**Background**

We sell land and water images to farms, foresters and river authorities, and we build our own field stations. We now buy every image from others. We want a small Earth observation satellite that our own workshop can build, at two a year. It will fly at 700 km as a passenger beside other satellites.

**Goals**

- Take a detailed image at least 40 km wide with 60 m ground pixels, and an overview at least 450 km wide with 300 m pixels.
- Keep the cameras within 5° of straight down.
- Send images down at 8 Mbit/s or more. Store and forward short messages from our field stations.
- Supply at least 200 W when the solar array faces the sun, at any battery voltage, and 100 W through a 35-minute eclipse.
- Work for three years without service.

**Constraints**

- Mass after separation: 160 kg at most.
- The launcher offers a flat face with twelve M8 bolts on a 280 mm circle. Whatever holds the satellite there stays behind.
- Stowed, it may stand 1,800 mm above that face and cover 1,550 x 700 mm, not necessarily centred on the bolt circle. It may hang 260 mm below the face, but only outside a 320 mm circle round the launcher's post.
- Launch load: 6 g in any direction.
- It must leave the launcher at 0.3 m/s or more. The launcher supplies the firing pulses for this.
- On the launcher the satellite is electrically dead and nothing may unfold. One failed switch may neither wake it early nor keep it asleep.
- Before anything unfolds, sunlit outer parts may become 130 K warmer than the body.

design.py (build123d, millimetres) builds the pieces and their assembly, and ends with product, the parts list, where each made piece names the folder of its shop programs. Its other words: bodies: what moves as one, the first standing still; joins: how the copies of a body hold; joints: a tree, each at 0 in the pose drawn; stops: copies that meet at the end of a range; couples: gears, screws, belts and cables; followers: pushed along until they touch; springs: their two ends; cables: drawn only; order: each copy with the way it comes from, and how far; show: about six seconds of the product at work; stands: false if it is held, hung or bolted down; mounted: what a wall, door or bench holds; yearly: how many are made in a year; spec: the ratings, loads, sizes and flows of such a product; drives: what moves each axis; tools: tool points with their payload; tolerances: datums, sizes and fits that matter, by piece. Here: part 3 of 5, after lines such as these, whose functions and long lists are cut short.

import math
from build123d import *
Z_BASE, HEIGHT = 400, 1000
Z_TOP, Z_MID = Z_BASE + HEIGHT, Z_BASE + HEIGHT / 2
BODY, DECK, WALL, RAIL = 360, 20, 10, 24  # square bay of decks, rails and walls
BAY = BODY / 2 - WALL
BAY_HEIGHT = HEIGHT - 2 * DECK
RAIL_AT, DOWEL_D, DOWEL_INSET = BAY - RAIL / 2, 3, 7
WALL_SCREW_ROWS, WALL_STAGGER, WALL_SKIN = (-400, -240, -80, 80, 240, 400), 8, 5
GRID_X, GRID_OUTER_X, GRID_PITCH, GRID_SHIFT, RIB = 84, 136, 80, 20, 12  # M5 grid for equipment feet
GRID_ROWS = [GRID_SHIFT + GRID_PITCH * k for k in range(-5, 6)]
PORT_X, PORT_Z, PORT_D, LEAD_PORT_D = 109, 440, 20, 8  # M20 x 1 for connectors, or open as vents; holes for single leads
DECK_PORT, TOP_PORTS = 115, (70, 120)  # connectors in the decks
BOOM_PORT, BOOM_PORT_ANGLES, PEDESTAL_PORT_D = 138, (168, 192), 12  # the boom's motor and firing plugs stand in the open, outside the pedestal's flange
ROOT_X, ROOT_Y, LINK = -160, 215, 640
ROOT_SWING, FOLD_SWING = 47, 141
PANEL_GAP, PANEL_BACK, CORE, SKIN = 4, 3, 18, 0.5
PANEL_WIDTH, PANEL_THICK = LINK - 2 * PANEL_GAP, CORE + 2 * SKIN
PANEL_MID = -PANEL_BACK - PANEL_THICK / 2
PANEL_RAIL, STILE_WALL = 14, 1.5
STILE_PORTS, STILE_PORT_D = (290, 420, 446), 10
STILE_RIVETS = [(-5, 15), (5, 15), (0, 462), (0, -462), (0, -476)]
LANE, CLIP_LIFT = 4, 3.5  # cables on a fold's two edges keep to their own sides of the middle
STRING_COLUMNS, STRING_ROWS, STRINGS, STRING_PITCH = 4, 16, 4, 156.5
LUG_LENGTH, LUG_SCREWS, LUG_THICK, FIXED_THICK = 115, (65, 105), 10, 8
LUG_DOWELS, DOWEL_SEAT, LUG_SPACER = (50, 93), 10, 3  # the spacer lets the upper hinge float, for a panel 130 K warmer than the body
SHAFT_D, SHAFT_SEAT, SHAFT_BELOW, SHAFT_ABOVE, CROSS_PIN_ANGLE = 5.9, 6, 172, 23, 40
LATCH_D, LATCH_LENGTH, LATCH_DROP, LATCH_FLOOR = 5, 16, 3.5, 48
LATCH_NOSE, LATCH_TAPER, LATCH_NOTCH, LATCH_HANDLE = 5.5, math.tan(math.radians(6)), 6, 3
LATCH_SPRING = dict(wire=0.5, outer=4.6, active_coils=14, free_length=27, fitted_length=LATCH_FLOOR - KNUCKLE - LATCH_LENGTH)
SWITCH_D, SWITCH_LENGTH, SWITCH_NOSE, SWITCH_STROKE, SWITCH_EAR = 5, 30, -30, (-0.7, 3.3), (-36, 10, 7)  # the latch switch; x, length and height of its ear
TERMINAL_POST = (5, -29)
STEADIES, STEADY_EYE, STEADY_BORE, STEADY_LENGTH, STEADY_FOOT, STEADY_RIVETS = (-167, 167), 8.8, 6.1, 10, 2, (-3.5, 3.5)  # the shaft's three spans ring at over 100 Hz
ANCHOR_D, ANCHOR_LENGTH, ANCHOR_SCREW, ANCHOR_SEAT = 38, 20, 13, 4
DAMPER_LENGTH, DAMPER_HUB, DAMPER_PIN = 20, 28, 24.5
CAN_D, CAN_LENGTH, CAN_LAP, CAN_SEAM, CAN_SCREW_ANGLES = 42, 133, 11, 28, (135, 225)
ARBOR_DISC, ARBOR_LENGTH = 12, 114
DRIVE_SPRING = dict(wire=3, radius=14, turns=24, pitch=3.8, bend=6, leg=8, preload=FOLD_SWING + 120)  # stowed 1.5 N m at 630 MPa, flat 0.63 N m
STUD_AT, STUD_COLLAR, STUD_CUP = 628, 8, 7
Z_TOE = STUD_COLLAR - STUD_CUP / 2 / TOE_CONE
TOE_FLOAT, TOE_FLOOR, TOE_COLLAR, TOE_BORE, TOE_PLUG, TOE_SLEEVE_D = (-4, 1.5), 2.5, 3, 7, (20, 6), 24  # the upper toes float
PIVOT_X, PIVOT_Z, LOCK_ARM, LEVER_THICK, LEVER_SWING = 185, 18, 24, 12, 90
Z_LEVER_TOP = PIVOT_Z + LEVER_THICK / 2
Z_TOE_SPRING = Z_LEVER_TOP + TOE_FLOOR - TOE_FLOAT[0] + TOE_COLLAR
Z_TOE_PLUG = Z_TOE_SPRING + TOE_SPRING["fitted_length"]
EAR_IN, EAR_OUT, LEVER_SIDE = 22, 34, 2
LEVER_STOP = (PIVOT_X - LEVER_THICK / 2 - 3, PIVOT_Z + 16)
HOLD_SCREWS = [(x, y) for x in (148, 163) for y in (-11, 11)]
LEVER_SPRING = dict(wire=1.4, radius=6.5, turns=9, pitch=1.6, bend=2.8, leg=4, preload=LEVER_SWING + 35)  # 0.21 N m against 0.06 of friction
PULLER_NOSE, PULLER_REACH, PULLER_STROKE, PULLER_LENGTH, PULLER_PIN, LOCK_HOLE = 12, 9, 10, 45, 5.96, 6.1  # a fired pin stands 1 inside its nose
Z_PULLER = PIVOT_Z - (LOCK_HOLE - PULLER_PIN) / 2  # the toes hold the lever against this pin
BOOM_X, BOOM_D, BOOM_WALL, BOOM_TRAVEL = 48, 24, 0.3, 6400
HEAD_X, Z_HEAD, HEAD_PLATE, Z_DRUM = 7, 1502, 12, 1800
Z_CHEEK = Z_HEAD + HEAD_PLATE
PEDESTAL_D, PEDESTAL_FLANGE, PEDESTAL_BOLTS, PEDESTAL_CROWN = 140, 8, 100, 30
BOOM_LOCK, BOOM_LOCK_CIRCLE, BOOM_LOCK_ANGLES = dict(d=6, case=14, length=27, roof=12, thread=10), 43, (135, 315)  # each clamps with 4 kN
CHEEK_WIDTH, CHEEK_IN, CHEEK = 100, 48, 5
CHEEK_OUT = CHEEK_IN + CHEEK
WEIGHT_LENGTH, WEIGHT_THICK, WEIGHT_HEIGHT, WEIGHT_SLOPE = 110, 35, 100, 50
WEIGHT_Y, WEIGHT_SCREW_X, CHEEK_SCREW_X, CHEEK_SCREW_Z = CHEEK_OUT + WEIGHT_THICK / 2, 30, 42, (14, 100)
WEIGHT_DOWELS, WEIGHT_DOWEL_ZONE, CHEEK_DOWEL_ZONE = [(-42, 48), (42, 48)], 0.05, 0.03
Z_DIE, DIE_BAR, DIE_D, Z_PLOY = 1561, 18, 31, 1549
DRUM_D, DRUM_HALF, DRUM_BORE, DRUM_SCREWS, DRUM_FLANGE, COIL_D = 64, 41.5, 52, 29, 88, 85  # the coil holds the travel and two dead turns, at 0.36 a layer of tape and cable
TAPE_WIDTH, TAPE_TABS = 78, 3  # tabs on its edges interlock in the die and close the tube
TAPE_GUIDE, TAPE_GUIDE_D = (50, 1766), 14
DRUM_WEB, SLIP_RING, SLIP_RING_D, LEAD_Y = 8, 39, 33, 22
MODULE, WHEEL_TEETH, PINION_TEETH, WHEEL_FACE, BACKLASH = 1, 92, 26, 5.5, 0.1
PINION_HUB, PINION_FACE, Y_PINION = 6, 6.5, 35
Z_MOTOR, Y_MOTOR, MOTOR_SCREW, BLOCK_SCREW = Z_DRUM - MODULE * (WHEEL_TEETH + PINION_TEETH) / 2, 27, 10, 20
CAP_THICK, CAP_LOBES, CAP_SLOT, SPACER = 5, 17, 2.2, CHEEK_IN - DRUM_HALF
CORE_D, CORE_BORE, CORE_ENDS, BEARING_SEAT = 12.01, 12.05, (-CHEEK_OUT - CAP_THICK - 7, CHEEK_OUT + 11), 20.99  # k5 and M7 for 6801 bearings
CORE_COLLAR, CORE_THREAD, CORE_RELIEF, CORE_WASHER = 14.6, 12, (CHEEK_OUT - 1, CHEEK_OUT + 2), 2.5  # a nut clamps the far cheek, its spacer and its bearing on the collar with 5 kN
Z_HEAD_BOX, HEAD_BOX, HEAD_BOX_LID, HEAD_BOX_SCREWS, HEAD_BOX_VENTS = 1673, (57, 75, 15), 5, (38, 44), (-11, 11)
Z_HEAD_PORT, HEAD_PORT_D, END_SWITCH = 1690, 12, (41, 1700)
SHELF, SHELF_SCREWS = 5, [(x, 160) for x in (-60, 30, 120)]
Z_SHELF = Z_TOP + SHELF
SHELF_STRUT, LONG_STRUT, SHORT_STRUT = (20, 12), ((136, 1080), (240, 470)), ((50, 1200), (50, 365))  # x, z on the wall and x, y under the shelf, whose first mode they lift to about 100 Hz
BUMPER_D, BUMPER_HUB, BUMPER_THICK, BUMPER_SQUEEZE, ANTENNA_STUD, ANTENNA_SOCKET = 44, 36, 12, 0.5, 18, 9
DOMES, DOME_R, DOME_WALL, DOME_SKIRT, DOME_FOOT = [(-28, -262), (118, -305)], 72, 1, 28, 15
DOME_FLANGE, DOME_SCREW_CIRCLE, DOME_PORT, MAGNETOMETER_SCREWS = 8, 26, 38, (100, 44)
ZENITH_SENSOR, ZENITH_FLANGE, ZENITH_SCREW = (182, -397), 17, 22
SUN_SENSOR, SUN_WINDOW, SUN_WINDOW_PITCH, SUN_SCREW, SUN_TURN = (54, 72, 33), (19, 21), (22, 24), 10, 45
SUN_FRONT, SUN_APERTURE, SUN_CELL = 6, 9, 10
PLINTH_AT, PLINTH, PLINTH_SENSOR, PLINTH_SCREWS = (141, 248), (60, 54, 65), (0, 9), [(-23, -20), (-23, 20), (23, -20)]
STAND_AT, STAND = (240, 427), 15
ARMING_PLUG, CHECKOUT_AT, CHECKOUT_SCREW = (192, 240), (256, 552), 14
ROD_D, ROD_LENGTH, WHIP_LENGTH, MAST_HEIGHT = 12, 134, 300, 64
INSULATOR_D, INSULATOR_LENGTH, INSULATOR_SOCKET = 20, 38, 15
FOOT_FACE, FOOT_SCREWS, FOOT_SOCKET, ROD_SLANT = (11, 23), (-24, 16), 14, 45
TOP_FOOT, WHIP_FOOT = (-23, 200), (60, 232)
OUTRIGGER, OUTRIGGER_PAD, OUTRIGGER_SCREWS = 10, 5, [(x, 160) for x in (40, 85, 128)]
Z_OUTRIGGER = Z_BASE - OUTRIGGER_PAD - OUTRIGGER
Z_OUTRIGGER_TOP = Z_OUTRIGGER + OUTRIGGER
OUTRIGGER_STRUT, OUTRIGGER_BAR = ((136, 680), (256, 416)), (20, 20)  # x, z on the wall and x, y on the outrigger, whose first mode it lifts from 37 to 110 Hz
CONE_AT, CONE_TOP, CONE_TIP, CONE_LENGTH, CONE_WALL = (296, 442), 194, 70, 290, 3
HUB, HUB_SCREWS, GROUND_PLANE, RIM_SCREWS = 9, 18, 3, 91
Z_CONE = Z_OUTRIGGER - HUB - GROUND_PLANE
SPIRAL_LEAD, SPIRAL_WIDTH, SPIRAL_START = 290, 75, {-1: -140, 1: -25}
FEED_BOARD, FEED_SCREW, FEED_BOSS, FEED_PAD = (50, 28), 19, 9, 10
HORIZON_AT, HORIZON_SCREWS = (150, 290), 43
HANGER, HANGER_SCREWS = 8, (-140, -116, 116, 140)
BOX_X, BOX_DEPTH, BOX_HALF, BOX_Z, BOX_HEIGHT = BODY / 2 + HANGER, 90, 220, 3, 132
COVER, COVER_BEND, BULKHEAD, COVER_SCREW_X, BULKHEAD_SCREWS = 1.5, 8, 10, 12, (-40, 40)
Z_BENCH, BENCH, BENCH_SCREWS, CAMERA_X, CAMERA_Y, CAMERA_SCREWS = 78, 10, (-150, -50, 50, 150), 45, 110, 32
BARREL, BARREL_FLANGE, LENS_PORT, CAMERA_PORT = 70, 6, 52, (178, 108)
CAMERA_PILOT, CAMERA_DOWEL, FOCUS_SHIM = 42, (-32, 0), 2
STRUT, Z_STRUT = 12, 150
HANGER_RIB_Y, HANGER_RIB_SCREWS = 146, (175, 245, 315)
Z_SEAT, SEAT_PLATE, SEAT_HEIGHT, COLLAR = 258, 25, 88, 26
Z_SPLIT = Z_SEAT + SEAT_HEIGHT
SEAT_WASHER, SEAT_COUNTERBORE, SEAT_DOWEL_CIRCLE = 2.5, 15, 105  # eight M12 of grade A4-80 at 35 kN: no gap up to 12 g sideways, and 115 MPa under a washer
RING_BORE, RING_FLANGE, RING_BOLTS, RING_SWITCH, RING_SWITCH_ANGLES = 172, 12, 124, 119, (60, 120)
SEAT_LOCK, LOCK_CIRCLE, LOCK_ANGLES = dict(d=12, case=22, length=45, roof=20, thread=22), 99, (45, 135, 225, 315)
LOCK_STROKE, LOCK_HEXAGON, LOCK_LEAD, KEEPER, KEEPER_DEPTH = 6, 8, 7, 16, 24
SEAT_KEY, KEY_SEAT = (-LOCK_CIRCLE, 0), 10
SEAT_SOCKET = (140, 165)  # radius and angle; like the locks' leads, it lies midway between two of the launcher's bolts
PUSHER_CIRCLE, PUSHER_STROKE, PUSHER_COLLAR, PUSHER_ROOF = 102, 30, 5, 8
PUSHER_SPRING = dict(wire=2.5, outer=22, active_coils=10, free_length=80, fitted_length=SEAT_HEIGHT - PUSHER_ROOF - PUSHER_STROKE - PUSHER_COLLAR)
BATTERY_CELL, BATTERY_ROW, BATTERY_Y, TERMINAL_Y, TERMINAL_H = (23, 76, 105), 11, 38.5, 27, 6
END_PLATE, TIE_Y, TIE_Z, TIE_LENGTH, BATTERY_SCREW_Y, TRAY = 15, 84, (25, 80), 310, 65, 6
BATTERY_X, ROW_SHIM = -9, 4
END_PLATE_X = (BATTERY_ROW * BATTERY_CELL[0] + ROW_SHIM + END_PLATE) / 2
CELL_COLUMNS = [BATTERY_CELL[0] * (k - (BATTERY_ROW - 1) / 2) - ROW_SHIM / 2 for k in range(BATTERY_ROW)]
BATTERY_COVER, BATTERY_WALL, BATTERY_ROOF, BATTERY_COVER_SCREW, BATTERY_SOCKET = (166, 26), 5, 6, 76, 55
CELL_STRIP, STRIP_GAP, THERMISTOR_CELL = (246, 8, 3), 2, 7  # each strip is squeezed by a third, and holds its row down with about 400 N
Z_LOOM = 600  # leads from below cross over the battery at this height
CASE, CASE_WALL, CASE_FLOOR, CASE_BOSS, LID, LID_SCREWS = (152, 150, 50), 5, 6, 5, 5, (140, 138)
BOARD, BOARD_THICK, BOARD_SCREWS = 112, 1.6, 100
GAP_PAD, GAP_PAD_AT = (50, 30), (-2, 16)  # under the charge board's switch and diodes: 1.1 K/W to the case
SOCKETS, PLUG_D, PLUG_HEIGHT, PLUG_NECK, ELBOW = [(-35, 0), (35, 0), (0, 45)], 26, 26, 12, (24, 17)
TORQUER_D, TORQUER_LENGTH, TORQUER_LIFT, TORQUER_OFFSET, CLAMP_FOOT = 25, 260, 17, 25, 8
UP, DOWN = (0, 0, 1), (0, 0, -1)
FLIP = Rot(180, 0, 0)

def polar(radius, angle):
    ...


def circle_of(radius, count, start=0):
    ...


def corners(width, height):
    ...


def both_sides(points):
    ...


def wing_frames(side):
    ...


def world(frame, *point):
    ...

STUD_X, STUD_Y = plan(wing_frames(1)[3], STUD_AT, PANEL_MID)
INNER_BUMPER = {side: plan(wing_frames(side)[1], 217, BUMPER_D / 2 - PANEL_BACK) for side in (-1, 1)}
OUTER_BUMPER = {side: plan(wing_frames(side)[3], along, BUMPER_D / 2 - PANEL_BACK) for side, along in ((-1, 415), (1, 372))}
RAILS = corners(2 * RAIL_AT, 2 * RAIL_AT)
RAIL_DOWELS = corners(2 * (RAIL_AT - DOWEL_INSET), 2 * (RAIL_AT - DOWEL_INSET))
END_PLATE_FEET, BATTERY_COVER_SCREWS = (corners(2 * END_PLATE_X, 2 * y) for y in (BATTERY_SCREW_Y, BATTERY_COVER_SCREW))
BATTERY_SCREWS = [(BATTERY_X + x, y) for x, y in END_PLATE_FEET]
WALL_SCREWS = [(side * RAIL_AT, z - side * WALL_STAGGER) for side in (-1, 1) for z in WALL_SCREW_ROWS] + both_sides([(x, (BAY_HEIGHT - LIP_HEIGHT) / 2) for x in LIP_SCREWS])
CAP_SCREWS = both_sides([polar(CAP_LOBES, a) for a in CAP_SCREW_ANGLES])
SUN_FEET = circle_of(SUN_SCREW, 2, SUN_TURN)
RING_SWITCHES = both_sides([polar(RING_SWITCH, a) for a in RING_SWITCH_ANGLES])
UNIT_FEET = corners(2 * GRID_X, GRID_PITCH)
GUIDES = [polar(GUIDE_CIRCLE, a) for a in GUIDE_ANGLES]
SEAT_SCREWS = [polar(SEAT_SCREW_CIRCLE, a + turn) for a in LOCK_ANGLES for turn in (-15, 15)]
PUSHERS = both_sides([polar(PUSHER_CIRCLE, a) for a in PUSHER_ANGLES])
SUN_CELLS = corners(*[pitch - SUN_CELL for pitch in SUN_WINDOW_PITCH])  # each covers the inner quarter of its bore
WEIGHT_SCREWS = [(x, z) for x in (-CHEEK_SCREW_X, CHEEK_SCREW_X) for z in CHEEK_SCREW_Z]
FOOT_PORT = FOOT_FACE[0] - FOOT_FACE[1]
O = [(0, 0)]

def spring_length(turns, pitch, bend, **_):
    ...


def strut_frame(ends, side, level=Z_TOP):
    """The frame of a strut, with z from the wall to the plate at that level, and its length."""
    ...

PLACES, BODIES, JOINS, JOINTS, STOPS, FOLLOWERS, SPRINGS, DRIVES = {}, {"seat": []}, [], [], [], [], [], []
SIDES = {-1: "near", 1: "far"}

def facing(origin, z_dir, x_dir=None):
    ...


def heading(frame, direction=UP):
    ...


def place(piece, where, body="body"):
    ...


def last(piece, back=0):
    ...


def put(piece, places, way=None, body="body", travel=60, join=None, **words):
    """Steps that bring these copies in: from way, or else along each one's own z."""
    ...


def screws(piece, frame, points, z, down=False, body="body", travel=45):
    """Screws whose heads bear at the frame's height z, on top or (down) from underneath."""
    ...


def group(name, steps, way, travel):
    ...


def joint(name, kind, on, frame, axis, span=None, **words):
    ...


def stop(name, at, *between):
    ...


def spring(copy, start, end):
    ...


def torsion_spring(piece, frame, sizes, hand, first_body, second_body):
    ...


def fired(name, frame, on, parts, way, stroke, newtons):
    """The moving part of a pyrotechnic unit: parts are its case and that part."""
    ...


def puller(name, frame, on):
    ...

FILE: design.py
def lock(piece, name, frame, sizes, on, holds, newtons, keeper_depth):
    """A lock bolt, screwed up into what it holds; the set screw on its +x side then keeps its case from falling out."""
    parts = [place(piece, frame, on), place(f"{piece} piston", frame, name), place(f"{piece} stud", frame, holds)]
    fired(name, frame, on, parts[:2], DOWN, LOCK_STROKE, newtons)
    keeper = frame * facing((sizes["case"] / 2 + KEEPER, 0, -keeper_depth), (1, 0, 0))
    return [{"put": parts, "from": DOWN, "travel": 140}] + put("Keeper screw", keeper, body=on, travel=30)


def beyond(frame, end, height, x=0, y=0):
    """A place past a panel's edge, with z pointing away from the panel."""
    return frame * Pos(x, y, end * (HEIGHT / 2 + height)) * (FLIP if end < 0 else Location())

def battery(base):
    """The rows are shimmed and clamped, and the end plates screwed down, before any link is soldered; the cover goes on at once."""
    floor, (thick, _, tall), inside = base * Pos(BATTERY_X, 0, DECK + TRAY), BATTERY_CELL, END_PLATE_X - END_PLATE / 2
    steps = put("Battery tray", floor * Pos(0, 0, -TRAY))
    for x, y in both_sides([(x, BATTERY_Y) for x in CELL_COLUMNS]):
        steps += put("Battery cell", floor * Pos(x, y), travel=130)
    for row, side in enumerate(SIDES, 1):
        steps += put("Row shim", floor * facing((inside, side * BATTERY_Y, tall / 2), (-1, 0, 0), (0, 1, 0)), path=[(10, 0, 0), (0, 0, 130)], join=[(f"Battery cell-{row * BATTERY_ROW}", "glue")])
    for side in (1, -1):
        steps += put("End plate", floor * facing((side * inside, 0, 0), (side, 0, 0), (0, side, 0)), UP, travel=130)
        steps += put("Battery heater", PLACES["End plate"][-1] * Pos(37, tall / 2 + 7, 6), join=[(last("End plate"), "glue")])
    ties = [(side * TIE_Y, z) for side in SIDES for z in TIE_Z]
    steps += put("Tie rod", [floor * facing((TIE_LENGTH / 2, y, z), (1, 0, 0)) for y, z in ties], travel=TIE_LENGTH + 10)
    steps += put("Tie nut", [floor * facing((side * (inside + END_PLATE), y, z), (side, 0, 0)) for side in SIDES for y, z in ties])
    steps += screws("Battery screw", base, BATTERY_SCREWS, 6.5, True)
    tops = floor * Pos(0, 0, tall)
    for row, side in enumerate(SIDES):
        for k in range(BATTERY_ROW - 1):
            cells = [(f"Battery cell-{row * BATTERY_ROW + k + n}", "solder") for n in (1, 2)]
            steps += put("Cell link", tops * Pos(CELL_COLUMNS[k] + thick / 2, side * (BATTERY_Y + (TERMINAL_Y if k % 2 else -TERMINAL_Y)), TERMINAL_H), join=cells)
        steps += put("Thermistor", tops * Pos(CELL_COLUMNS[THERMISTOR_CELL], side * BATTERY_SOCKET), join=[(f"Battery cell-{row * BATTERY_ROW + THERMISTOR_CELL + 1}", "glue")])
    steps += put("Battery fuse", tops * Pos(CELL_COLUMNS[-1], 0, TERMINAL_H), join=[(f"Battery cell-{n * BATTERY_ROW}", "solder") for n in (1, 2)])
    cover = put("Battery cover", tops) + put("Cell strip", [tops * Pos(0, side * BATTERY_Y, STRIP_GAP) * FLIP for side in SIDES], join=[("Battery cover-1", "glue")])
    cover += put("Connector", [tops * Pos(0, side * BATTERY_SOCKET, BATTERY_COVER[1]) for side in SIDES])
    return steps + group("battery cover", cover, UP, 60) + screws("Battery cover screw", tops, BATTERY_COVER_SCREWS, BATTERY_COVER[1])


def frame_and_battery():
    base, top = Pos(0, 0, Z_BASE), Pos(0, 0, Z_TOP) * FLIP
    steps = put("Base deck", base)
    steps += put("Frame dowel", [base * Pos(x, y, DECK - 6) for x, y in RAIL_DOWELS], join=[("Base deck-1", "press")])
    steps += put("Corner rail", [Rot(0, 0, 90 * k) * Pos(RAIL_AT, RAIL_AT, Z_MID) for k in range(4)])
    steps += screws("Frame screw", base, RAILS, 8.5, True) + battery(base)
    for k, rail in enumerate(PLACES["Corner rail"]):
        steps += put("Frame dowel", rail * Pos(-DOWEL_INSET, -DOWEL_INSET, BAY_HEIGHT / 2 - 6.5), join=[(f"Corner rail-{k + 1}", "press")])
    steps += put("Top deck", top, UP) + screws("Frame screw", top, RAILS, 8.5, True)
    steps += put("Connector", [base * FLIP * Pos(*p) for p in both_sides([(DECK_PORT, DECK_PORT)])])
    steps += put("Elbow connector", [Pos(x, side * DECK_PORT, Z_TOP) * Rot(0, 0, 90 * side) for side in SIDES for x in TOP_PORTS])
    steps += put("Elbow connector", [Rot(0, 0, angle + 180) * Pos(-BOOM_PORT, 0, Z_TOP) for angle in BOOM_PORT_ANGLES])
    ring = put("Separation ring", Pos(0, 0, Z_SPLIT)) + put("Separation switch", [base * Pos(x, y) for x, y in RING_SWITCHES])
    return steps + group("separation ring", ring, DOWN, 80) + screws("Ring screw", base, circle_of(RING_BOLTS, 12, 15), -RING_FLANGE, True, travel=70)


# The bare -x wall is the hatch: it goes on last, when every plug is mated
WALL_UNITS = [["Power board", "Power board", "Drive board", "Computer board", "Computer board"], ["Image transmitter", "Signal processor", "Memory", "Charge board", "Command radio"],
              [], ["Image transmitter", "Relay radio", "Memory", "Charge board", "Command radio"]]
WALL_PORTS = [[(1, 1), (-1, 1), (-1, -1)], [(-1, 1), (-1, -1)], [], [(1, 1), (1, -1)]]
COAXIAL_PORTS = [[], [(1, 1), (1, -1)], [], [(-1, 1), (-1, -1)]]
HATCH = 2
WALLS = [Rot(0, 0, 90 * k) * facing((BAY, 0, Z_MID), (-1, 0, 0), (0, -1, 0)) for k in range(4)]
LOW_TORQUER = Pos(0, GRID_ROWS[0] + TORQUER_OFFSET) * Rot(0, 0, -90)
TORQUERS = {0: LOW_TORQUER, 1: Pos(GRID_OUTER_X - TORQUER_OFFSET, GRID_SHIFT), 3: LOW_TORQUER}
UNITS = {}


def cased_board(kind, at):
    """The sockets are wired into the lid on the bench, and their pigtails are long enough to be plugged on the board before it shuts."""
    lid, board = at * Pos(0, 0, CASE[2]), at * Pos(0, 0, CASE_FLOOR + CASE_BOSS)
    steps = put("Unit case", at)
    if kind == "Charge board":
        steps += put("Gap pad", at * Pos(*GAP_PAD_AT, CASE_FLOOR), join=[(last("Unit case"), "glue")])
    steps += put(kind, board) + screws("Board screw", board, corners(BOARD_SCREWS, BOARD_SCREWS), BOARD_THICK, travel=60)
    wired = put("Unit lid", lid) + put("Connector", [lid * Pos(x, y, LID) for x, y in SOCKETS])
    steps += group(last("Unit lid"), wired, heading(at), 40) + screws("Lid screw", lid, corners(*LID_SCREWS), LID)
    return group(last(kind), steps, heading(at), 90)


def strut_screw(piece, ends, side, seat, **way_in):
    x, z = ends[0]
    return put(piece, WALLS[2 - side] * Pos(side * x, z - Z_MID, seat), **way_in)


def through_hatch(ends, side):
    """The screw that holds a strut on a wall that stands already."""
    x = ends[0][0]
    return strut_screw("Wall screw", ends, side, 0, path=[[0, -25 * side, 0], [-x, -x * side, 0], [-BODY, 0, 0]])


def walls(*numbers):
    order = []
    for k in numbers:
        wall, side = WALLS[k], 2 - k
        outside = wall * Pos(0, 0, -WALL) * Rot(0, 180, 0)
        steps = put("Wall", wall) + put("Wall blanket", outside, join=[(last("Wall"), "glue")])  # on hook-and-loop strips
        for piece, ports in (("Connector", WALL_PORTS), ("Coaxial connector", COAXIAL_PORTS)):
            steps += put(piece, [outside * Pos(-lateral * PORT_X, level * PORT_Z) for lateral, level in ports[k]])
        if k % 2:
            steps += put("Short shelf strut", strut_frame(SHORT_STRUT, side)[0].location, (0, side, 0)) + strut_screw("Shelf screw", SHORT_STRUT, side, WALL_SKIN - WALL)
        for level, kind in enumerate(WALL_UNITS[k]):
            at = wall * Pos(0, GRID_ROWS[1 + 2 * level] + GRID_PITCH / 2)
            steps += cased_board(kind, at) if kind.endswith("board") else put(kind, at)
            steps += screws("Unit screw", at, UNIT_FEET, CASE_FLOOR, travel=70)
            UNITS[last(kind)] = at
        if k in TORQUERS:
            at, span = wall * TORQUERS[k], GRID_PITCH if k == 1 else GRID_X
            rod = put("Torque rod", at * Pos(0, 0, TORQUER_LIFT) * Rot(90, 0, 0))
            for end in (-1, 1):
                rod += put("Rod clamp", at * Pos(0, end * span, TORQUER_LIFT) * Rot(90, 0, 0), heading(at, (0, end, 0)), join=[(last("Torque rod"), "glue")])
            steps += group(last("Torque rod"), rod, heading(wall), 60) + screws("Clamp screw", at, both_sides([(TORQUER_OFFSET, span)]), CLAMP_FOOT)
        order += group("hatch" if k == HATCH else f"wall {k + 1}", steps, heading(wall, DOWN), 120) + screws("Wall screw", wall, WALL_SCREWS, -WALL, True)
        if k % 2:  # it passes over the wall's screws; its own comes in through the hatch
            order += put(f"{SIDES[side].capitalize()} shelf strut", strut_frame(LONG_STRUT, side)[0].location, (0, side, 0)) + through_hatch(LONG_STRUT, side)
    return order


def fed_rod(socket, rod, foot=None):
    """The rod is screwed onto its feed last, and bonded in the insulator."""
    steps = put("Rod feed", socket)
    steps += put("Insulator", socket, join=[(foot or last("Rod feed"), "glue")])
    return steps + put(rod, socket * Pos(0, 0, INSULATOR_LENGTH - INSULATOR_SOCKET), join=[(last("Insulator"), "glue")])


def rod_antenna(foot, rod):
    """The foot's frame has y away from its plate."""
    socket = foot * facing((*FOOT_FACE, 0), (*polar(1, ROD_SLANT), 0), UP) * Pos(0, 0, -FOOT_SOCKET)
    plate, host = (SHELF, "Far shelf-1") if rod == "Rod" else (OUTRIGGER, last("Outrigger"))
    steps = put("Lead grommet", foot * facing((FOOT_PORT - 1, -plate, 0), (0, -1, 0)), join=[(host, "glue")])
    steps += put("Rod foot", foot, heading(foot, (0, 1, 0)))
    steps += put("Top foot screw" if rod == "Rod" else "Whip foot screw", [foot * facing((x, -plate, 0), (0, -1, 0)) for x in FOOT_SCREWS])
    return steps + fed_rod(socket, rod, last("Rod foot"))


def cone_frame(side):
    return Pos(CONE_AT[0], side * CONE_AT[1], Z_CONE)


def whip_foot(side):
    return facing((WHIP_FOOT[0], side * WHIP_FOOT[1], Z_OUTRIGGER), (-side, 0, 0), (0, side, 0))


def outrigger(side):
    under, cone = Pos(0, 0, Z_OUTRIGGER), cone_frame(side)
    steps = put("Outrigger", under if side > 0 else under * Pos(0, 0, OUTRIGGER) * FLIP, UP) + rod_antenna(whip_foot(side), "Whip")
    if side > 0:
        sensor = under * Pos(*HORIZON_AT, OUTRIGGER)
        steps += put("Horizon sensor", sensor) + screws("Horizon screw", sensor, circle_of(HORIZON_SCREWS, 4, 45), -OUTRIGGER, True)
    x, y = OUTRIGGER_STRUT[1]
    steps += put(f"{SIDES[side].capitalize()} outrigger strut", strut_frame(OUTRIGGER_STRUT, side, Z_OUTRIGGER_TOP)[0].location, UP) + screws("Outrigger strut screw", under, [(x, side * y)], 0, True)
    steps += put("Cone hub", cone * Pos(0, 0, GROUND_PLANE), DOWN) + put("Ground plane", cone, DOWN) + put("Hub washer" if side > 0 else "Red hub washer", cone, DOWN)
    steps += screws("Hub screw", cone, circle_of(HUB_SCREWS, 3), -GROUND_PLANE, True)
    shell, board = put("Cone", cone), cone * Pos(0, 0, CONE_WALL + FEED_BOSS - CONE_LENGTH)
    for turn in (0, 180):
        shell += put("Spiral arm", cone * Rot(0, 0, SPIRAL_START[side] + turn), join=[(last("Cone"), "glue")], in_place="wound")
    shell += put("Feed board", board, travel=CONE_LENGTH) + screws("Tapping screw", board, circle_of(FEED_SCREW, 2), BOARD_THICK, travel=CONE_LENGTH)
    steps += group(f"{SIDES[side]} cone", shell, DOWN, 60) + screws("Tapping screw", cone, circle_of(RIM_SCREWS, 4), GROUND_PLANE)
    pad = put("Outrigger pad", under * Pos(0, 0, OUTRIGGER) if side > 0 else Pos(0, 0, Z_BASE) * FLIP, DOWN)
    order = pad + group(f"{SIDES[side]} outrigger", steps, (0, side, 0), 160) + screws("Outrigger screw", under, [(x, side * y) for x, y in OUTRIGGER_SCREWS[1:]], 0, True)
    return order + through_hatch(OUTRIGGER_STRUT, side)


def cameras():
    hanger, bench = facing((BODY / 2, 0, 0), (1, 0, 0), (0, 1, 0)), Pos(BOX_X, 0, Z_BENCH)
    box = Pos(BOX_X, 0, BOX_Z + BOX_HEIGHT / 2)
    steps = put("Camera hanger", hanger) + put("Camera bench", bench, (1, 0, 0))
    steps += screws("Camera screw", hanger, [(y, Z_BENCH + BENCH / 2) for y in BENCH_SCREWS], 0, True)
    for side, lens in ((-1, "Narrow objective"), (1, "Wide objective")):
        at = bench * Pos(CAMERA_X, side * CAMERA_Y)
        steps += put("Short dowel", at * Pos(*CAMERA_DOWEL, BENCH - 6), join=[("Camera bench-1", "press")])
        steps += put("Camera barrel", at, DOWN) + put("Focus shim", at * Pos(0, 0, BENCH)) + put("Detector", at * Pos(0, 0, BENCH + FOCUS_SHIM))
        steps += screws("Barrel screw", at, circle_of(CAMERA_SCREWS, 3), -BARREL_FLANGE, True, travel=90)
        steps += put(lens, at * Pos(0, 0, -BARREL_FLANGE), DOWN, travel=80, join=[(last("Camera barrel"), "glue")])
        y = side * (BOX_HALF - BULKHEAD)
        steps += put("Bulkhead", box * facing((0, y, 0), (0, -side, 0), (1, 0, 0)), (1, 0, 0))
        steps += screws("Camera screw", hanger, [(y, BOX_Z + BOX_HEIGHT / 2 + z) for z in BULKHEAD_SCREWS], 0, True)
    steps += put("Camera cover", box, (1, 0, 0), travel=110)
    for down in (False, True):
        steps += screws("Cover screw", box, both_sides([(COVER_SCREW_X, BOX_HALF - BULKHEAD)]), BOX_HEIGHT / 2 * (-1 if down else 1), down)
    steps += put("Camera blanket", box, join=[("Camera cover-1", "glue")], in_place="wound")
    steps += put("Hanger rib", [facing((BOX_X, side * HANGER_RIB_Y, 0), (0, -1, 0), (1, 0, 0)) for side in SIDES], (1, 0, 0))
    steps += screws("Rib screw", hanger, [(side * HANGER_RIB_Y, z) for side in SIDES for z in HANGER_RIB_SCREWS], 0, True)
    order = group("cameras", steps, (1, 0, 0), 120) + screws("Hanger screw", hanger, [(y, Z_BASE + DECK / 2) for y in HANGER_SCREWS], HANGER)
    feet = both_sides(OUTRIGGER_SCREWS[:1])
    order += put("Camera strut", [facing((0, y, 0), (0, -1, 0), (1, 0, 0)) for _, y in feet], (-0.6, 0, -0.8))
    return order + screws("Strut screw", Pos(0, 0, Z_OUTRIGGER), feet, -STRUT, True) + screws("Hanger screw", hanger, [(y, Z_STRUT) for _, y in feet], HANGER)


def on_dome(azimuth, tilt, twist=0):
    return Rot(0, 0, azimuth) * Rot(0, tilt, 0) * Rot(0, 0, twist)


def sun_sensor(x, y, z):
    _, height, depth = SUN_SENSOR
    at = Pos(x, y, z) * Rot(0, 0, SUN_TURN) * facing((0, depth / 2, height / 2), (0, -1, 0), (1, 0, 0))
    steps = put("Sun sensor", at) + put("Sensor window", [at * Pos(*p, depth - 1.5) for p in corners(*SUN_WINDOW_PITCH)], join=[(last("Sun sensor"), "glue")])
    steps += put("Sensor cell", [at * Pos(*p, depth - SUN_FRONT) * FLIP for p in SUN_CELLS], join=[(last("Sun sensor"), "glue")])
    steps += put("Sun sensor lid", at, heading(at, DOWN)) + screws("Sensor lid screw", at, circle_of(height / 2 - 5.5, 2, 90), -2, True)
    return group(last("Sun sensor"), steps, UP, 60)


def dome_centre(k):
    return Pos(*DOMES[k], Z_SHELF + DOME_FOOT + DOME_SKIRT)


def shelves():
    under, top, order = Pos(0, 0, Z_TOP), Pos(0, 0, Z_SHELF), []
    for side in (-1, 1):
        steps = put(f"{SIDES[side].capitalize()} shelf", under)
        for at in (INNER_BUMPER, OUTER_BUMPER):
            hub = under * Pos(*at[side], -BUMPER_THICK)
            steps += put("Bumper", hub, DOWN) + put("Bumper tyre", hub, DOWN, join=[(last("Bumper"), "glue")])
        checkout = top * Pos(CHECKOUT_AT[0], side * CHECKOUT_AT[1])
        steps += put("Checkout connector", checkout) + screws("Shelf item screw", checkout, circle_of(CHECKOUT_SCREW, 2), -SHELF, True)
        if side < 0:
            steps += put("Telemetry antenna", top * Pos(*INNER_BUMPER[side])) + put("Beacon antenna", top * Pos(*OUTER_BUMPER[side]))
            for k, centre in enumerate(DOMES):
                base, floor = top * Pos(*centre), DOME_FOOT + DOME_FLANGE
                steps += put("Lead grommet", base * Pos(0, DOME_PORT, -SHELF) * FLIP, join=[("Near shelf-1", "glue")])
                dome = put("Dome base", base) + put("Magnetometer", base * Pos(0, 0, floor)) + screws("Magnetometer screw", base, corners(*MAGNETOMETER_SCREWS), floor + 4)
                dome += put("Dome", dome_centre(k), travel=110)
                dome += put("Dome screw", [base * facing((*polar(DOME_R, a), floor - DOME_FLANGE / 2), (*polar(1, a), 0)) for a in (-90, 30, 150)])
                steps += group(last("Dome"), dome, UP, 120) + screws("Dome base screw", base, circle_of(DOME_SCREW_CIRCLE, 3, 30), -SHELF, True)
            zenith = top * Pos(*ZENITH_SENSOR)
            steps += put("Zenith sun sensor", zenith) + screws("Shelf item screw", zenith, circle_of(ZENITH_SCREW, 2), -SHELF, True)
        else:
            steps += screws("Bumper screw", top, [INNER_BUMPER[side]], 0)
            mast = top * Pos(*OUTER_BUMPER[side])
            steps += put("Mast", mast) + fed_rod(mast * Pos(0, 0, MAST_HEIGHT), "Rod")
            steps += rod_antenna(top * facing((*TOP_FOOT, 0), (0, -1, 0), (1, 0, 0)), "Rod")
            plinth, stand = top * Pos(*PLINTH_AT), top * Pos(*STAND_AT) * Rot(0, 0, SUN_TURN)
            tower = put("Sensor plinth", plinth) + sun_sensor(*world(plinth, *PLINTH_SENSOR, PLINTH[2]))
            tower += screws("Plinth screw", plinth * Pos(*PLINTH_SENSOR), SUN_FEET, PLINTH[2] - 6, True, travel=90)
            steps += group("sensor tower", tower, UP, 60) + screws("Shelf item screw", plinth, PLINTH_SCREWS, -SHELF, True)
            steps += put("Sensor stand", stand) + sun_sensor(*world(stand, 0, 0, STAND)) + screws("Stand screw", stand, circle_of(SUN_SCREW, 2), -SHELF, True)
            steps += put("Arming plug", top * Pos(*ARMING_PLUG))
        order += group(f"{SIDES[side]} shelf", steps, UP, 60) + screws("Shelf screw", top, [(x, side * y) for x, y in SHELF_SCREWS + [LONG_STRUT[1], SHORT_STRUT[1]]], 0)
    return order


def red_covers():
    covers = [[(-130, 47, -35), (-50, 36, 55)], [(-44, 30, 40), (172, 15, 50)]]
    streamers, end, past = [[-40, 35], [-5]], 11, 12.6  # each leaves the round end of its cover with this turn; degrees to that end's centre, and on to its rim
    steps = []
    for k in range(2):
        taped = [(f"Dome-{k + 1}", "glue")]
        steps += put("Dome cover", [dome_centre(k) * on_dome(*at) for at in covers[k]], travel=15, join=taped)
        for at, turn in zip(covers[k], streamers[k]):
            start = dome_centre(k) * on_dome(*at) * on_dome(0, end, turn) * on_dome(0, past) * facing((0, 0, 0), (0, 1, 0), UP)
            steps += put("Streamer", start, heading(start, (*polar(1, 20), 0)), travel=4, join=taped)
    axis = dome_centre(1) * on_dome(-75, 22, -125)
    steps += put("Long streamer", axis, travel=40, join=taped)
    steps += put("Red cap", Pos(*ZENITH_SENSOR, Z_SHELF + ZENITH_FLANGE), join=[("Zenith sun sensor-1", "rests")])
    for centre, azimuth, radius, host in ((ZENITH_SENSOR, -30, 31.6, "Near shelf-1"), (ARMING_PLUG, 68, 10.6, "Far shelf-1")):
        steps += put("Tag", Pos(*centre, Z_SHELF) * Rot(0, 0, azimuth) * Pos(radius, 0), join=[(host, "glue")])
    return steps


def across(z, y=0):
    """A place on the head's middle plane, with z along +y."""
    return facing((HEAD_X, y, z), (0, 1, 0), (1, 0, 0))


def toward_viewer(z, y):
    return facing((HEAD_X, y, z), (0, -1, 0), (1, 0, 0))


def cheek_half(side):
    """A weight and its cheek, doweled so that the bores of both halves stand alike."""
    name, at = f"{SIDES[side].capitalize()} cheek", toward_viewer(Z_DRUM, CHEEK_OUT if side > 0 else -CHEEK_IN)
    inside = facing((HEAD_X, side * CHEEK_IN, Z_CHEEK), (0, -side, 0), (side, 0, 0))
    half = put("Tip weight", Pos(HEAD_X, side * WEIGHT_Y, Z_CHEEK) * Rot(0, 0, 90 - 90 * side), body="head")
    half += put("Short dowel", [inside * Pos(x, z, -12) for x, z in WEIGHT_DOWELS], body="head", join=[(last("Tip weight"), "press")])
    half += put(name, at, heading(inside), "head")
    half += put("Cheek grommet", facing((HEAD_X, side * CHEEK_OUT, Z_HEAD_PORT), (0, side, 0)), body="head", join=[(last(name), "glue")])
    half += screws("Cheek screw", inside, WEIGHT_SCREWS, 0, body="head")
    guide = facing((TAPE_GUIDE[0], side * CHEEK_IN, TAPE_GUIDE[1]), heading(inside))
    half += put("Tape guide", guide, body="head") + screws("Cap screw", guide, O, CHEEK_IN - TAPE_WIDTH / 2 - 3.5, body="head")
    return half


def boom_drive():
    block, shaft = across(Z_MOTOR, Y_MOTOR), facing((HEAD_X, Y_MOTOR, Z_MOTOR), (0, 1, 0), UP)
    drive = put("Motor block", block, body="head")
    drive += [{"put": [place("Gearmotor", block, "head"), place("Motor shaft", shaft, "pinion")], "from": (0, -1, 0), "travel": 40}]
    drive += screws("Motor screw", block, circle_of(MOTOR_SCREW, 2), 4, body="head")
    pinion = shaft * Pos(0, 0, Y_PINION - Y_MOTOR)
    drive += put("Pinion", pinion, body="pinion") + put("Pinion set screw", pinion * facing((6.5, 0, PINION_HUB / 2), (1, 0, 0)), body="pinion")
    steps = group("boom drive", drive, (0, -1, 0), 120) + screws("Block screw", block, [(s * BLOCK_SCREW, 10) for s in (-1, 1)], CHEEK_OUT - Y_MOTOR, body="head")
    return steps + put("End switch", facing((END_SWITCH[0], CHEEK_OUT, END_SWITCH[1]), (0, 1, 0)), body="head")


def drum_on_core(axle):
    """The slip ring is wired through core and drum while the drum is open; the wheel then shuts it."""
    def bearing(side):
        at = axle * Pos(0, 0, side * (DRUM_HALF - 2.5) - 2.5)
        return [{"put": [place("Bearing inner ring", at, "head"), place("Bearing outer ring", at, "drum")], "from": (0, side, 0), "travel": 30}]

    wheel, web = axle * Pos(0, 0, DRUM_HALF), axle * Pos(0, 0, DRUM_WEB - DRUM_HALF)
    steps = put("Drum", axle, body="drum") + [{"put": [place("Slip ring", web, "drum"), place("Slip ring sleeve", web * Pos(0, 0, 1), "head")], "from": (0, 1, 0), "travel": 90}]
    steps += bearing(-1) + put("Drum core", across(Z_DRUM), body="head", travel=130, join=[(copy, "press") for copy in ("Bearing inner ring-1", "Slip ring sleeve-1")])
    steps += put("Core sleeve", across(Z_DRUM) * facing((CORE_D / 2 - 2, 0, LEAD_Y), (1, 0, 0)), body="head", join=[("Drum core-1", "glue")], path=[[8, 0, 0], [0, 60, 0]])
    steps += put("Drum sleeve", axle * facing((DRUM_BORE / 2 - 0.5, 0, LEAD_Y), (1, 0, 0)), body="drum", travel=30, join=[("Drum-1", "glue")])
    steps += put("Drum wheel", wheel, body="drum") + screws("Wheel screw", wheel, circle_of(DRUM_SCREWS, 4), WHEEL_FACE - 3, body="drum") + bearing(1)
    JOINS.extend([["Slip ring-1", "Drum-1", "glue"], ["Bearing outer ring-1", "Drum-1", "press"], ["Bearing outer ring-2", "Drum wheel-1", "press"], ["Drum core-1", "Bearing inner ring-2", "press"]])
    return steps + put("Core spacer", across(Z_DRUM, -DRUM_HALF - SPACER), (0, -1, 0), "head") + put("Core spacer", across(Z_DRUM, DRUM_HALF), body="head")


def boom():
    deck_top, plate, axle = Pos(0, 0, Z_TOP), Pos(0, 0, Z_HEAD), across(Z_DRUM) * Rot(0, 0, 180 / WHEEL_TEETH)
    steps = put("Pedestal", deck_top)
    steps += put("Pedestal grommet", [deck_top * facing((*polar(PEDESTAL_D / 2, a), ELBOW[1]), (*polar(1, a), 0)) for a in BOOM_PORT_ANGLES], travel=20, join=[("Pedestal-1", "glue")])
    steps += put("Root plug", plate * Pos(BOOM_X, 0)) + put("Boom tube", plate * Pos(BOOM_X, 0), join=[("Root plug-1", "glue")])
    head = put("Head plate", plate, body="head") + put("Guide pin", [plate * Pos(*p) for p in GUIDES], DOWN, "head", join=[("Head plate-1", "press")])
    head += screws("Guide washer", plate, GUIDES, HEAD_PLATE, body="head") + screws("Guide screw", plate, GUIDES, HEAD_PLATE + 1.2, body="head")
    # The core lines the two halves up; their screws in the plate are tightened last, with the near cheek held against its spacer
    reel = cheek_half(1) + [{"group": "drum", "steps": drum_on_core(axle)}, {"put": ["@drum"], "path": [[0, -20, 0], [0, 0, 120]]}] + boom_drive() + group("near cheek", cheek_half(-1), (0, -1, 0), 60)
    reel += put("Core washer", across(Z_DRUM, CHEEK_OUT), body="head") + put("Core nut", across(Z_DRUM, CHEEK_OUT + CORE_WASHER), body="head")
    head += group("reel", reel, UP, 60) + screws("Weight screw", plate * Pos(HEAD_X, 0), corners(2 * WEIGHT_SCREW_X, 2 * WEIGHT_Y), 6.5, True, "head")
    cap, box = toward_viewer(Z_DRUM, -CHEEK_OUT), toward_viewer(Z_HEAD_BOX, -CHEEK_OUT)
    head += put("Core cap", cap, body="head") + screws("Cap screw", cap, CAP_SCREWS, CAP_THICK, body="head")
    head += put("Core pin", cap * facing((-20, 0, CAP_THICK), (1, 0, 0)), body="head", join=[("Drum core-1", "press")])
    die = Pos(BOOM_X, 0, Z_DIE)
    head += group("die", put("Die bar", die, body="head") + put("Ring die", die, DOWN, "head", join=[("Die bar-1", "snap")]), (1, 0, 0), 60)
    head += put("Die screw", [facing((HEAD_X + WEIGHT_LENGTH / 2 + 6, s * WEIGHT_Y, Z_DIE + DIE_BAR / 2), (1, 0, 0)) for s in (-1, 1)], body="head")
    head += put("Terminal block", box * Pos(0, -10), body="head", join=[("Near cheek-1", "glue")])
    lid = box * Pos(0, 0, HEAD_BOX[2])
    head += put("Head box", box, body="head") + put("Head box lid", lid, body="head") + screws("Box screw", lid, corners(*HEAD_BOX_SCREWS), HEAD_BOX_LID, body="head")
    steps += group("boom head", head, UP, 120)
    locks = {f"boom lock {k + 1}": plate * Rot(0, 0, angle) * Pos(BOOM_LOCK_CIRCLE, 0) for k, angle in enumerate(BOOM_LOCK_ANGLES)}
    joint("boom", "slide", "body", plate * Pos(BOOM_X, 0), UP, [0, BOOM_TRAVEL], moves="head", after={name: LOCK_STROKE for name in locks}, comes_out=True)
    joint("drum", "hinge", "head", across(Z_DRUM), UP)
    joint("pinion", "hinge", "head", across(Z_MOTOR), UP)
    # 2 N m x 92 / 26 x 0.9 / 42.5 mm. The tape springs out by itself with 8 N and the drive meters it; on the ground the head hangs from a counterweight
    DRIVES.append({"joint": "boom", "by": ["Gearmotor-1", "Motor shaft-1"], "rated": 149, "peak": 200, "speed": 20, "brake": True})
    steps += [step for name, at in locks.items() for step in lock("Boom lock", name, at, BOOM_LOCK, "body", "head", 1000, KEEPER_DEPTH)]
    order = group("boom", steps, UP, 60) + screws("Pedestal screw", deck_top, circle_of(PEDESTAL_BOLTS, 4), PEDESTAL_FLANGE)
    order += put("Tape coil", axle, body="drum", join=[("Drum-1", "linked")], in_place="wound")  # its inner end is bonded to the drum
    return order + put("Tape ploy", Pos(BOOM_X, 0, Z_PLOY), body="head", in_place="wound")


def panel(frame, body, side):
    middle, front = frame * Pos(LINK / 2, PANEL_MID), heading(frame, (0, -1, 0))
    skin = middle * Rot(90, 0, 0)
    steps = put("Panel skin", skin * Pos(0, 0, -PANEL_THICK / 2), body=body)
    bonded = [(last("Panel skin"), "glue")]
    steps += put("Panel rail", [middle * Pos(0, 0, end * (HEIGHT - PANEL_RAIL) / 2) for end in (-1, 1)], front, body, join=bonded)
    steps += put("Panel stile", [middle * Rot(0, 0, turn) * Pos((PANEL_WIDTH - CORE) / 2, 0) * (FLIP if side > 0 else Location()) for turn in (180, 0)], front, body, join=bonded)
    steps += put("Honeycomb", middle, front, body, join=bonded)
    steps += put("Panel skin", skin * Pos(0, 0, CORE / 2), body=body, join=[(last(piece, k), "glue") for piece in ("Panel rail", "Panel stile") for k in (0, 1)] + [(last("Honeycomb"), "glue")])
    steps += put("Cell string", [skin * Pos(STRING_PITCH * (k - (STRINGS - 1) / 2), 0, PANEL_THICK / 2) for k in range(STRINGS)], body=body, join=[(last("Panel skin"), "glue")])
    rails, stile = {-1: last("Panel rail", 1), 1: last("Panel rail")}, last("Panel stile", 1)
    for z in STEADIES:
        steps += put("Shaft steady", frame * Pos(0, 0, z), heading(frame, (-1, 0, 0)), body, join=[(stile, "glue")])
        steps += put("Steady rivet", [frame * facing((PANEL_GAP - STEADY_FOOT, PANEL_MID + y, z), (-1, 0, 0)) for y in STEADY_RIVETS], body=body, travel=15, join=[(stile, "stake")])
    for end in (-1, 1):
        steps += put("Moving lug dowel", [beyond(frame, end, -DOWEL_SEAT, x, PANEL_MID) for x in LUG_DOWELS], body=body, join=[(rails[end], "press")])
        steps += put("Moving lug", frame * Pos(0, 0, end * (HEIGHT + LUG_THICK) / 2), heading(frame, (0, 0, end)), body)
        steps += put("Moving lug screw", [beyond(frame, end, LUG_THICK, x, PANEL_MID) for x in LUG_SCREWS], body=body)
    return steps, bonded[0][0], rails

def fixed_hinges(frame, body, side, name, hosts):
    """Stop blocks and fixed lugs, on two dowels in the host at each end of a hinge line; the upper one floats, the lower one carries the latch."""
    steps = []
    for end, spacer in ((-side, LUG_SPACER), (side, 0)):
        out, seat = heading(frame, (0, 0, end)), LUG_THICK + spacer
        steps += put("Fixed lug dowel", [beyond(frame, end, -DOWEL_SEAT, -x, PANEL_MID) for x in LUG_DOWELS], body=body, join=[(hosts[end], "press")])
        steps += put("Stop block", frame * Pos(0, 0, end * (HEIGHT + LUG_THICK) / 2), out, body)
        if spacer:
            steps += put("Lug spacer", frame * Pos(0, 0, end * (HEIGHT / 2 + seat - spacer / 2) - spacer / 2), out, body)
        lug = put("Fixed lug", frame * Pos(0, 0, end * (HEIGHT / 2 + seat + FIXED_THICK / 2)), out, body)
        lug += put("Hinge bush", beyond(frame, end, seat), heading(frame, (0, 0, -end)), body, join=[(last("Fixed lug"), "press")])
        steps += group(last("Fixed lug"), lug, out, 60)
        steps += put("Fixed lug screw", [beyond(frame, end, seat + FIXED_THICK, -x, PANEL_MID) for x in LUG_SCREWS], body=body)
    bore, latch = frame * facing((-LATCH_FLOOR, 0, side * (HEIGHT + LUG_THICK) / 2), (1, 0, 0), (0, 0, side)), f"{name} latch"
    pin = bore * Pos(0, 0, LATCH_SPRING["fitted_length"])
    steps += put("Latch spring", bore, body=body) + put("Latch pin", pin, body=latch)
    steps += put("Cross pin", pin * facing((-12, 0, LATCH_HANDLE), (1, 0, 0)), body=latch, travel=32, join=[(last("Latch pin"), "press")])
    joint(latch, "slide", body, bore, UP, [0, LATCH_DROP])
    spring(last("Latch spring"), [body, world(bore, 0, 0, 0)], [latch, world(pin, 0, 0, 0)])
    level, switch, ear = side * (HEIGHT / 2 + LUG_THICK + FIXED_THICK / 2), f"{name} switch", SWITCH_EAR[0]
    barrel = frame * facing((SWITCH_NOSE, 0, level), (1, 0, 0))
    steps += [{"put": [place("Latch switch", barrel, body), place("Latch switch plunger", barrel, switch)], "from": heading(barrel, DOWN), "travel": 25}]
    steps += put("Switch set screw", frame * facing((ear, SWITCH_D / 2 - 0.03 + 4, level), (0, 1, 0)), body=body, travel=15)
    joint(switch, "slide", body, barrel, UP, list(SWITCH_STROKE))
    return steps, last("Stop block"), (last("Latch pin"), last("Cross pin"), last("Latch switch plunger"))


def hinge_drive(line, fixed, moving, on, moves, side, pin_from):
    lug = last("Moving lug", 1 if side < 0 else 0)
    shaft = beyond(moving * Rot(0, 0, CROSS_PIN_ANGLE), side, 0) * FLIP
    steps = put("Hinge shaft", shaft, DOWN, moves, HEIGHT + 40)
    steps += put("Cross pin", shaft * facing((-12, 0, -LUG_THICK / 2), (1, 0, 0)), heading(shaft, (pin_from, 0, 0)), moves, 32, join=[(lug, "press")])
    case, rotor = (beyond(frame, side, LUG_THICK + FIXED_THICK) for frame in (fixed, moving * Rot(0, 0, CROSS_PIN_ANGLE)))
    damper = f"{line.capitalize()} damper"
    steps += [{"put": [place(damper, case, on), place(f"{damper} rotor", rotor, moves)], "from": DOWN, "travel": 170}]
    steps += put("Damper pin", rotor * facing((-8, 0, DAMPER_PIN), (1, 0, 0)), body=moves, travel=20, join=[(last(f"{damper} rotor"), "press")])
    anchor = case * Pos(0, 0, DAMPER_LENGTH)
    coil, can = anchor * Pos(0, 0, ANCHOR_LENGTH), anchor * Pos(0, 0, ANCHOR_LENGTH - CAN_LAP)
    steps += put("Spring anchor", anchor, body=on, travel=170) + screws("Anchor screw", anchor, circle_of(ANCHOR_SCREW, 2, 90), ANCHOR_SEAT, body=on, travel=60)
    piece = f"{SIDES[side].capitalize()} drive spring"
    steps += put(piece, coil, body=on, travel=140)
    torsion_spring(piece, coil, DRIVE_SPRING, side, on, moves)
    arbor = rotor * Pos(0, 0, DAMPER_LENGTH + ANCHOR_LENGTH + spring_length(**DRIVE_SPRING) + ARBOR_DISC) * FLIP
    steps += put("Spring arbor", arbor, DOWN, moves, 130)  # wound up by a pin spanner, then pinned
    steps += put("Cross pin", arbor * facing((-12, 0, ARBOR_DISC / 2), (1, 0, 0)), body=moves, travel=35, join=[(last("Spring arbor"), "press")])
    steps += put("Drive can", can, body=on, travel=150)
    steps += put("Can screw", [can * facing((*polar(CAN_D / 2, a), CAN_LAP / 2), (*polar(1, a), 0)) for a in CAN_SCREW_ANGLES], body=on, travel=20)
    return steps + put("Terminal post", beyond(fixed, side, LUG_THICK + FIXED_THICK, *TERMINAL_POST), body=on, travel=30), lug


CLIPS = {"inner": {1306: LANE, 883: LANE, 586: LANE, 512: -LANE}, "outer": {1245: -LANE, 875: -LANE, 578: -LANE, 504: LANE}}  # height and lane


def wing(side):
    name, (root, inner, fold, outer) = SIDES[side], wing_frames(side)
    bodies = {part: f"{name} {part} panel" for part in ("inner", "outer")}
    order, block, pins = fixed_hinges(root, "body", side, f"{name} root", {side: "Base deck-1", -side: "Top deck-1"})
    # Nothing latches a root until its fold is open: both start together, and a damper ten times as stiff keeps the root behind
    lines = [("root", root, inner, "body", "inner", ROOT_SWING, {f"{name} fold": FOLD_SWING}, 1), ("fold", fold, outer, bodies["inner"], "outer", FOLD_SWING, {}, -1)]
    for k, (line, fixed, moving, on, part, swing, after, pin_from) in enumerate(lines):
        body, hinge, stopped_by, (latch, handle, plunger) = bodies[part], f"{name} {line}", block, pins
        steps, back_skin, rails = panel(moving, body, side)
        x, turn = (LINK - PANEL_GAP, Location()) if part == "inner" else (PANEL_GAP, Rot(0, 0, 180))
        clips, stile = [moving * Pos(x, PANEL_MID + lane, side * (Z_MID - z)) * turn for z, lane in CLIPS[part].items()], last("Panel stile", k)
        steps += put("Wire clip", clips, heading(clips[0], (1, 0, 0)), body, join=[(stile, "glue")])
        steps += put("Edge rivet", [PLACES["Panel stile"][-1 - k] * facing((CORE / 2, y, z), (1, 0, 0)) for y, z in STILE_RIVETS], body=body, travel=15, join=[(stile, "stake")])
        if part == "inner":
            ports = [moving * facing((PANEL_GAP, PANEL_MID, end * STILE_PORTS[-1]), (-1, 0, 0)) for end in (-1, 1)]
            steps += put("Stile grommet", ports, body=body, join=[(last("Panel stile", 1), "glue")])
            more, block, pins = fixed_hinges(fold, body, side, f"{name} fold", rails)
        else:
            more = put("Toe stud", [beyond(outer, end, 0, STUD_AT, PANEL_MID) for end in (-1, 1)], body=body)
        drive, lug = hinge_drive(line, fixed, moving, on, body, side, pin_from)
        order += group(body, steps + more, heading(fixed, (1, 0, 0)), 80) + drive
        joint(hinge, "hinge", on, fixed, DOWN, [0, swing], moves=body, after={"upper hold-down": LEVER_SWING, "lower hold-down": LEVER_SWING, **after})
        stop(hinge, swing, lug, stopped_by)
        stop(hinge, 0, back_skin, f"Bumper tyre-{side + 2 + k}")
        FOLLOWERS.append({"joint": f"{hinge} latch", "between": [latch, lug], "toward": 1})
        FOLLOWERS.append({"joint": f"{hinge} switch", "between": [plunger, handle], "toward": 1})
    return order


HOLD_DOWNS = {"upper": Pos(0, 0, Z_TOP), "lower": Pos(0, 0, Z_BASE) * FLIP}


def sprung_toe(side, at, lever):
    name, stud = f"{SIDES[side]} toe", "Toe stud-2" if side < 0 else "Toe stud-3"
    sleeve, plunger, coil, plug = (at * Pos(STUD_X, side * STUD_Y, z) for z in (Z_LEVER_TOP, Z_TOE, Z_TOE_SPRING, Z_TOE_PLUG))
    steps = put("Toe sleeve", sleeve, body=lever) + put("Toe plunger", plunger, body=name, travel=90) + put("Toe spring", coil, body=lever) + put("Toe plug", plug, body=lever)
    joint(name, "slide", lever, plunger, UP, list(TOE_FLOAT))
    stop(name, TOE_FLOAT[0], last("Toe plunger"), last("Toe sleeve"))
    spring(last("Toe spring"), [name, world(coil, 0, 0, 0)], [lever, world(plug, 0, 0, 0)])
    FOLLOWERS.append({"joint": name, "between": [last("Toe plunger"), stud], "toward": -1})
    return steps


def hold_down(name, at):
    lever, pivot = f"{name} hold-down", at * Pos(PIVOT_X, 0, PIVOT_Z)
    coil, aside = pivot * facing((0, LEVER_SIDE, 0), (0, 1, 0), (1, 0, 0)), heading(at, (0, -1, 0))
    steps = put("Hold-down bracket", at, travel=40) + screws("Bracket screw", at, HOLD_SCREWS, 6)
    for piece, shift in (("Lever spring", 6), ("Spring sleeve", 21)):
        steps += put(piece, coil, path=[[shift * v for v in aside], heading(at, (0, 0, 40))])
    torsion_spring("Lever spring", coil, LEVER_SPRING, -1, lever, "body")
    steps += put("Hold-down lever", pivot, body=lever, travel=40)
    for piece, (x, z) in (("Pivot pin", (PIVOT_X, PIVOT_Z)), ("Stop pin", LEVER_STOP)):
        steps += put(piece, at * facing((x, -32.5, z), (0, 1, 0)), join=[(last("Hold-down bracket"), "press")], path=[heading(at, move) for move in ((0, 67, 0), (0, 0, PIVOT_Z - z - 1), (15, 0, 0), (60, 20, 0))])
    joint(lever, "hinge", "body", pivot, (0, -1, 0), [0, LEVER_SWING], after={f"{name} lock": PULLER_STROKE})
    stop(lever, LEVER_SWING, last("Hold-down lever"), last("Stop pin"))
    steps += puller(f"{name} lock", at * facing((PIVOT_X + LOCK_ARM, -EAR_OUT, Z_PULLER), (0, -1, 0)), "body")
    if name == "upper":
        return steps + [step for side in SIDES for step in sprung_toe(side, at, lever)]
    toes = both_sides([(STUD_X, STUD_Y)])
    return steps + screws("Toe screw", at, toes, Z_TOE, body=lever) + screws("Toe nut", at, toes, Z_LEVER_TOP, body=lever)


def seat_lock(angle):
    return Rot(0, 0, angle) * Pos(LOCK_CIRCLE, 0, Z_SPLIT)


def seat():
    floor, fitted = Pos(0, 0, Z_SEAT), PUSHER_SPRING["fitted_length"]
    steps = put("Seat", floor, body="seat")
    steps += put("Switch magnet", [Pos(*p, Z_SPLIT + COLLAR - 3) for p in RING_SWITCHES], body="seat", join=[("Seat-1", "glue")])
    steps += put("Seat key", Pos(*SEAT_KEY, Z_SPLIT - KEY_SEAT), body="seat", join=[("Seat-1", "press")])
    for k, point in enumerate(PUSHERS):
        name, bore = f"pusher {k + 1}", floor * Pos(*point)
        steps += put("Pusher", bore * Pos(0, 0, fitted), DOWN, name, 110) + put("Pusher spring", bore, DOWN, "seat")
        joint(name, "slide", "seat", bore, UP, [0, PUSHER_STROKE])
        stop(name, PUSHER_STROKE, last("Pusher"), "Seat-1")
        spring(last("Pusher spring"), ["seat", world(bore, 0, 0, 0)], [name, world(bore, 0, 0, fitted)])
        FOLLOWERS.append({"joint": name, "between": [last("Pusher"), "Separation ring-1"], "toward": 1})
    plate = floor * Pos(0, 0, -SEAT_PLATE)
    steps += put("Seat dowel", [floor * Pos(*p, -KEY_SEAT) for p in circle_of(SEAT_DOWEL_CIRCLE, 2)], DOWN, "seat", join=[("Seat-1", "press")])
    steps += put("Seat plate", plate, DOWN, "seat") + screws("Seat washer", plate, SEAT_SCREWS, SEAT_COUNTERBORE, True, "seat")
    steps += screws("Seat screw", plate, SEAT_SCREWS, SEAT_COUNTERBORE - SEAT_WASHER, True, "seat", 60)
    steps += put("Connector", floor * Pos(*polar(*SEAT_SOCKET)), body="seat")
    locks = {f"seat lock {k + 1}": seat_lock(angle) for k, angle in enumerate(LOCK_ANGLES)}
    joint("separation", "slide", "seat", Pos(0, 0, Z_SPLIT), UP, [0, Z_BASE], moves="body", after={name: LOCK_STROKE for name in locks}, comes_out=True, holds_by=["Seat lock-1", "Seat lock stud-1"])
    stop("separation", 0, "Separation ring-1", "Seat-1")
    JOINTS.insert(0, JOINTS.pop())
    return group("seat", steps, DOWN, 100) + [step for name, at in locks.items() for step in lock("Seat lock", name, at, SEAT_LOCK, "seat", "body", 4000, 2 * KEEPER_DEPTH)]


ORDER = [*frame_and_battery(), *walls(0, 1, 3), *outrigger(-1), *outrigger(1), *cameras(), *shelves(), *boom(), *wing(-1), *wing(1),
         *[step for name, at in HOLD_DOWNS.items() for step in hold_down(name, at)], *walls(HATCH), *seat(), *red_covers()]

# Harness
CABLES = []
HARNESS, TAPE_BLACK, BEND = "white plastic", "#0c0c0c paint", 3.6  # bend radius in diameters


def cable(d, way, finish=HARNESS, body="body"):
    """A cable along points, or (body, point), with its corners rounded."""
    stations = [(s[0], Vector(s[1])) if isinstance(s[0], str) else (body, Vector(s)) for s in way]
    legs = [b[1] - a[1] for a, b in zip(stations, stations[1:])]
    wanted = [0] + [BEND * d * math.tan(math.radians(a.get_angle(b)) / 2) for a, b in zip(legs, legs[1:])] + [0]
    through = [(*stations[0], legs[0])]
    for k, (owner, corner) in enumerate(stations[1:-1], 1):
        held = [legs[j] for j in (k - 1, k) if stations[j][0] == stations[j + 1][0]]
        if len(held) == 1:  # from here it hangs free over a joint
            through.append((owner, corner, held[0]))
            continue
        reach = wanted[k] * min(1, *[0.95 * legs[j].length / (wanted[j] + wanted[j + 1] + 0.01) for j in (k - 1, k)])
        through += [(owner, corner + leg.normalized() * sense * reach, leg) for sense, leg in ((-1, legs[k - 1]), (1, legs[k])) if reach > 0.1 or sense > 0]
    through.append((*stations[-1], legs[-1]))
    CABLES.append({"d": d, "finish": finish, "through": [[owner, [round(v, 2) for v in at], [round(v, 4) for v in leg.normalized()]] for owner, at, leg in through]})


def along(frame, *points):
    return [world(frame, *p) for p in points]


def plug(unit, socket):
    """From a unit's first, second or third socket to the free middle of the bay."""
    (x, y), top = SOCKETS[socket - 1], CASE[2] + LID + PLUG_HEIGHT
    return along(UNITS[unit], (x, y, top), (x, y, top + 24))


def trunk(d, start, end, finish=HARNESS):
    """Joins two ways that lead into the bay, by a lane of its own in the trunk that runs down the middle."""
    lane = polar(2.4 * math.sqrt(len(CABLES)), 137.5 * len(CABLES))
    cable(d, start + [(*lane, way[-1][2]) for way in (start, end) if abs(start[-1][2] - end[-1][2]) > 30] + end[::-1], finish)


def port(wall, lateral, level, lane=0):
    """The ways to a wall's connector, upper (1) or lower (-1), from outside, and on from it into the bay, in one of five lanes; from a lower one it climbs past the battery."""
    x, z = polar(5.5 if lane else 0, 90 * lane)
    x, z, end = x + lateral * PORT_X, z + level * PORT_Z, -WALL - PLUG_HEIGHT
    return along(WALLS[wall], (x, z, end - 14), (x, z, end)), along(WALLS[wall], (x, z, PLUG_NECK - WALL), (x, z, 55), *[(x, z + Z_LOOM - Z_MID + PORT_Z, 55)] * (level < 0))


def top_port(k, side, lane=0):
    """The same for an elbow connector on the top deck."""
    x, y, (reach, height) = TOP_PORTS[k] + lane, side * DECK_PORT, ELBOW
    return [(x, y + side * (reach + ahead), Z_TOP + height) for ahead in (26, 0)], [(x, y, Z_TOP - PLUG_NECK), (x, y, Z_TOP - DECK - 14), (x / 2, y / 2, Z_TOP - DECK - 14)]
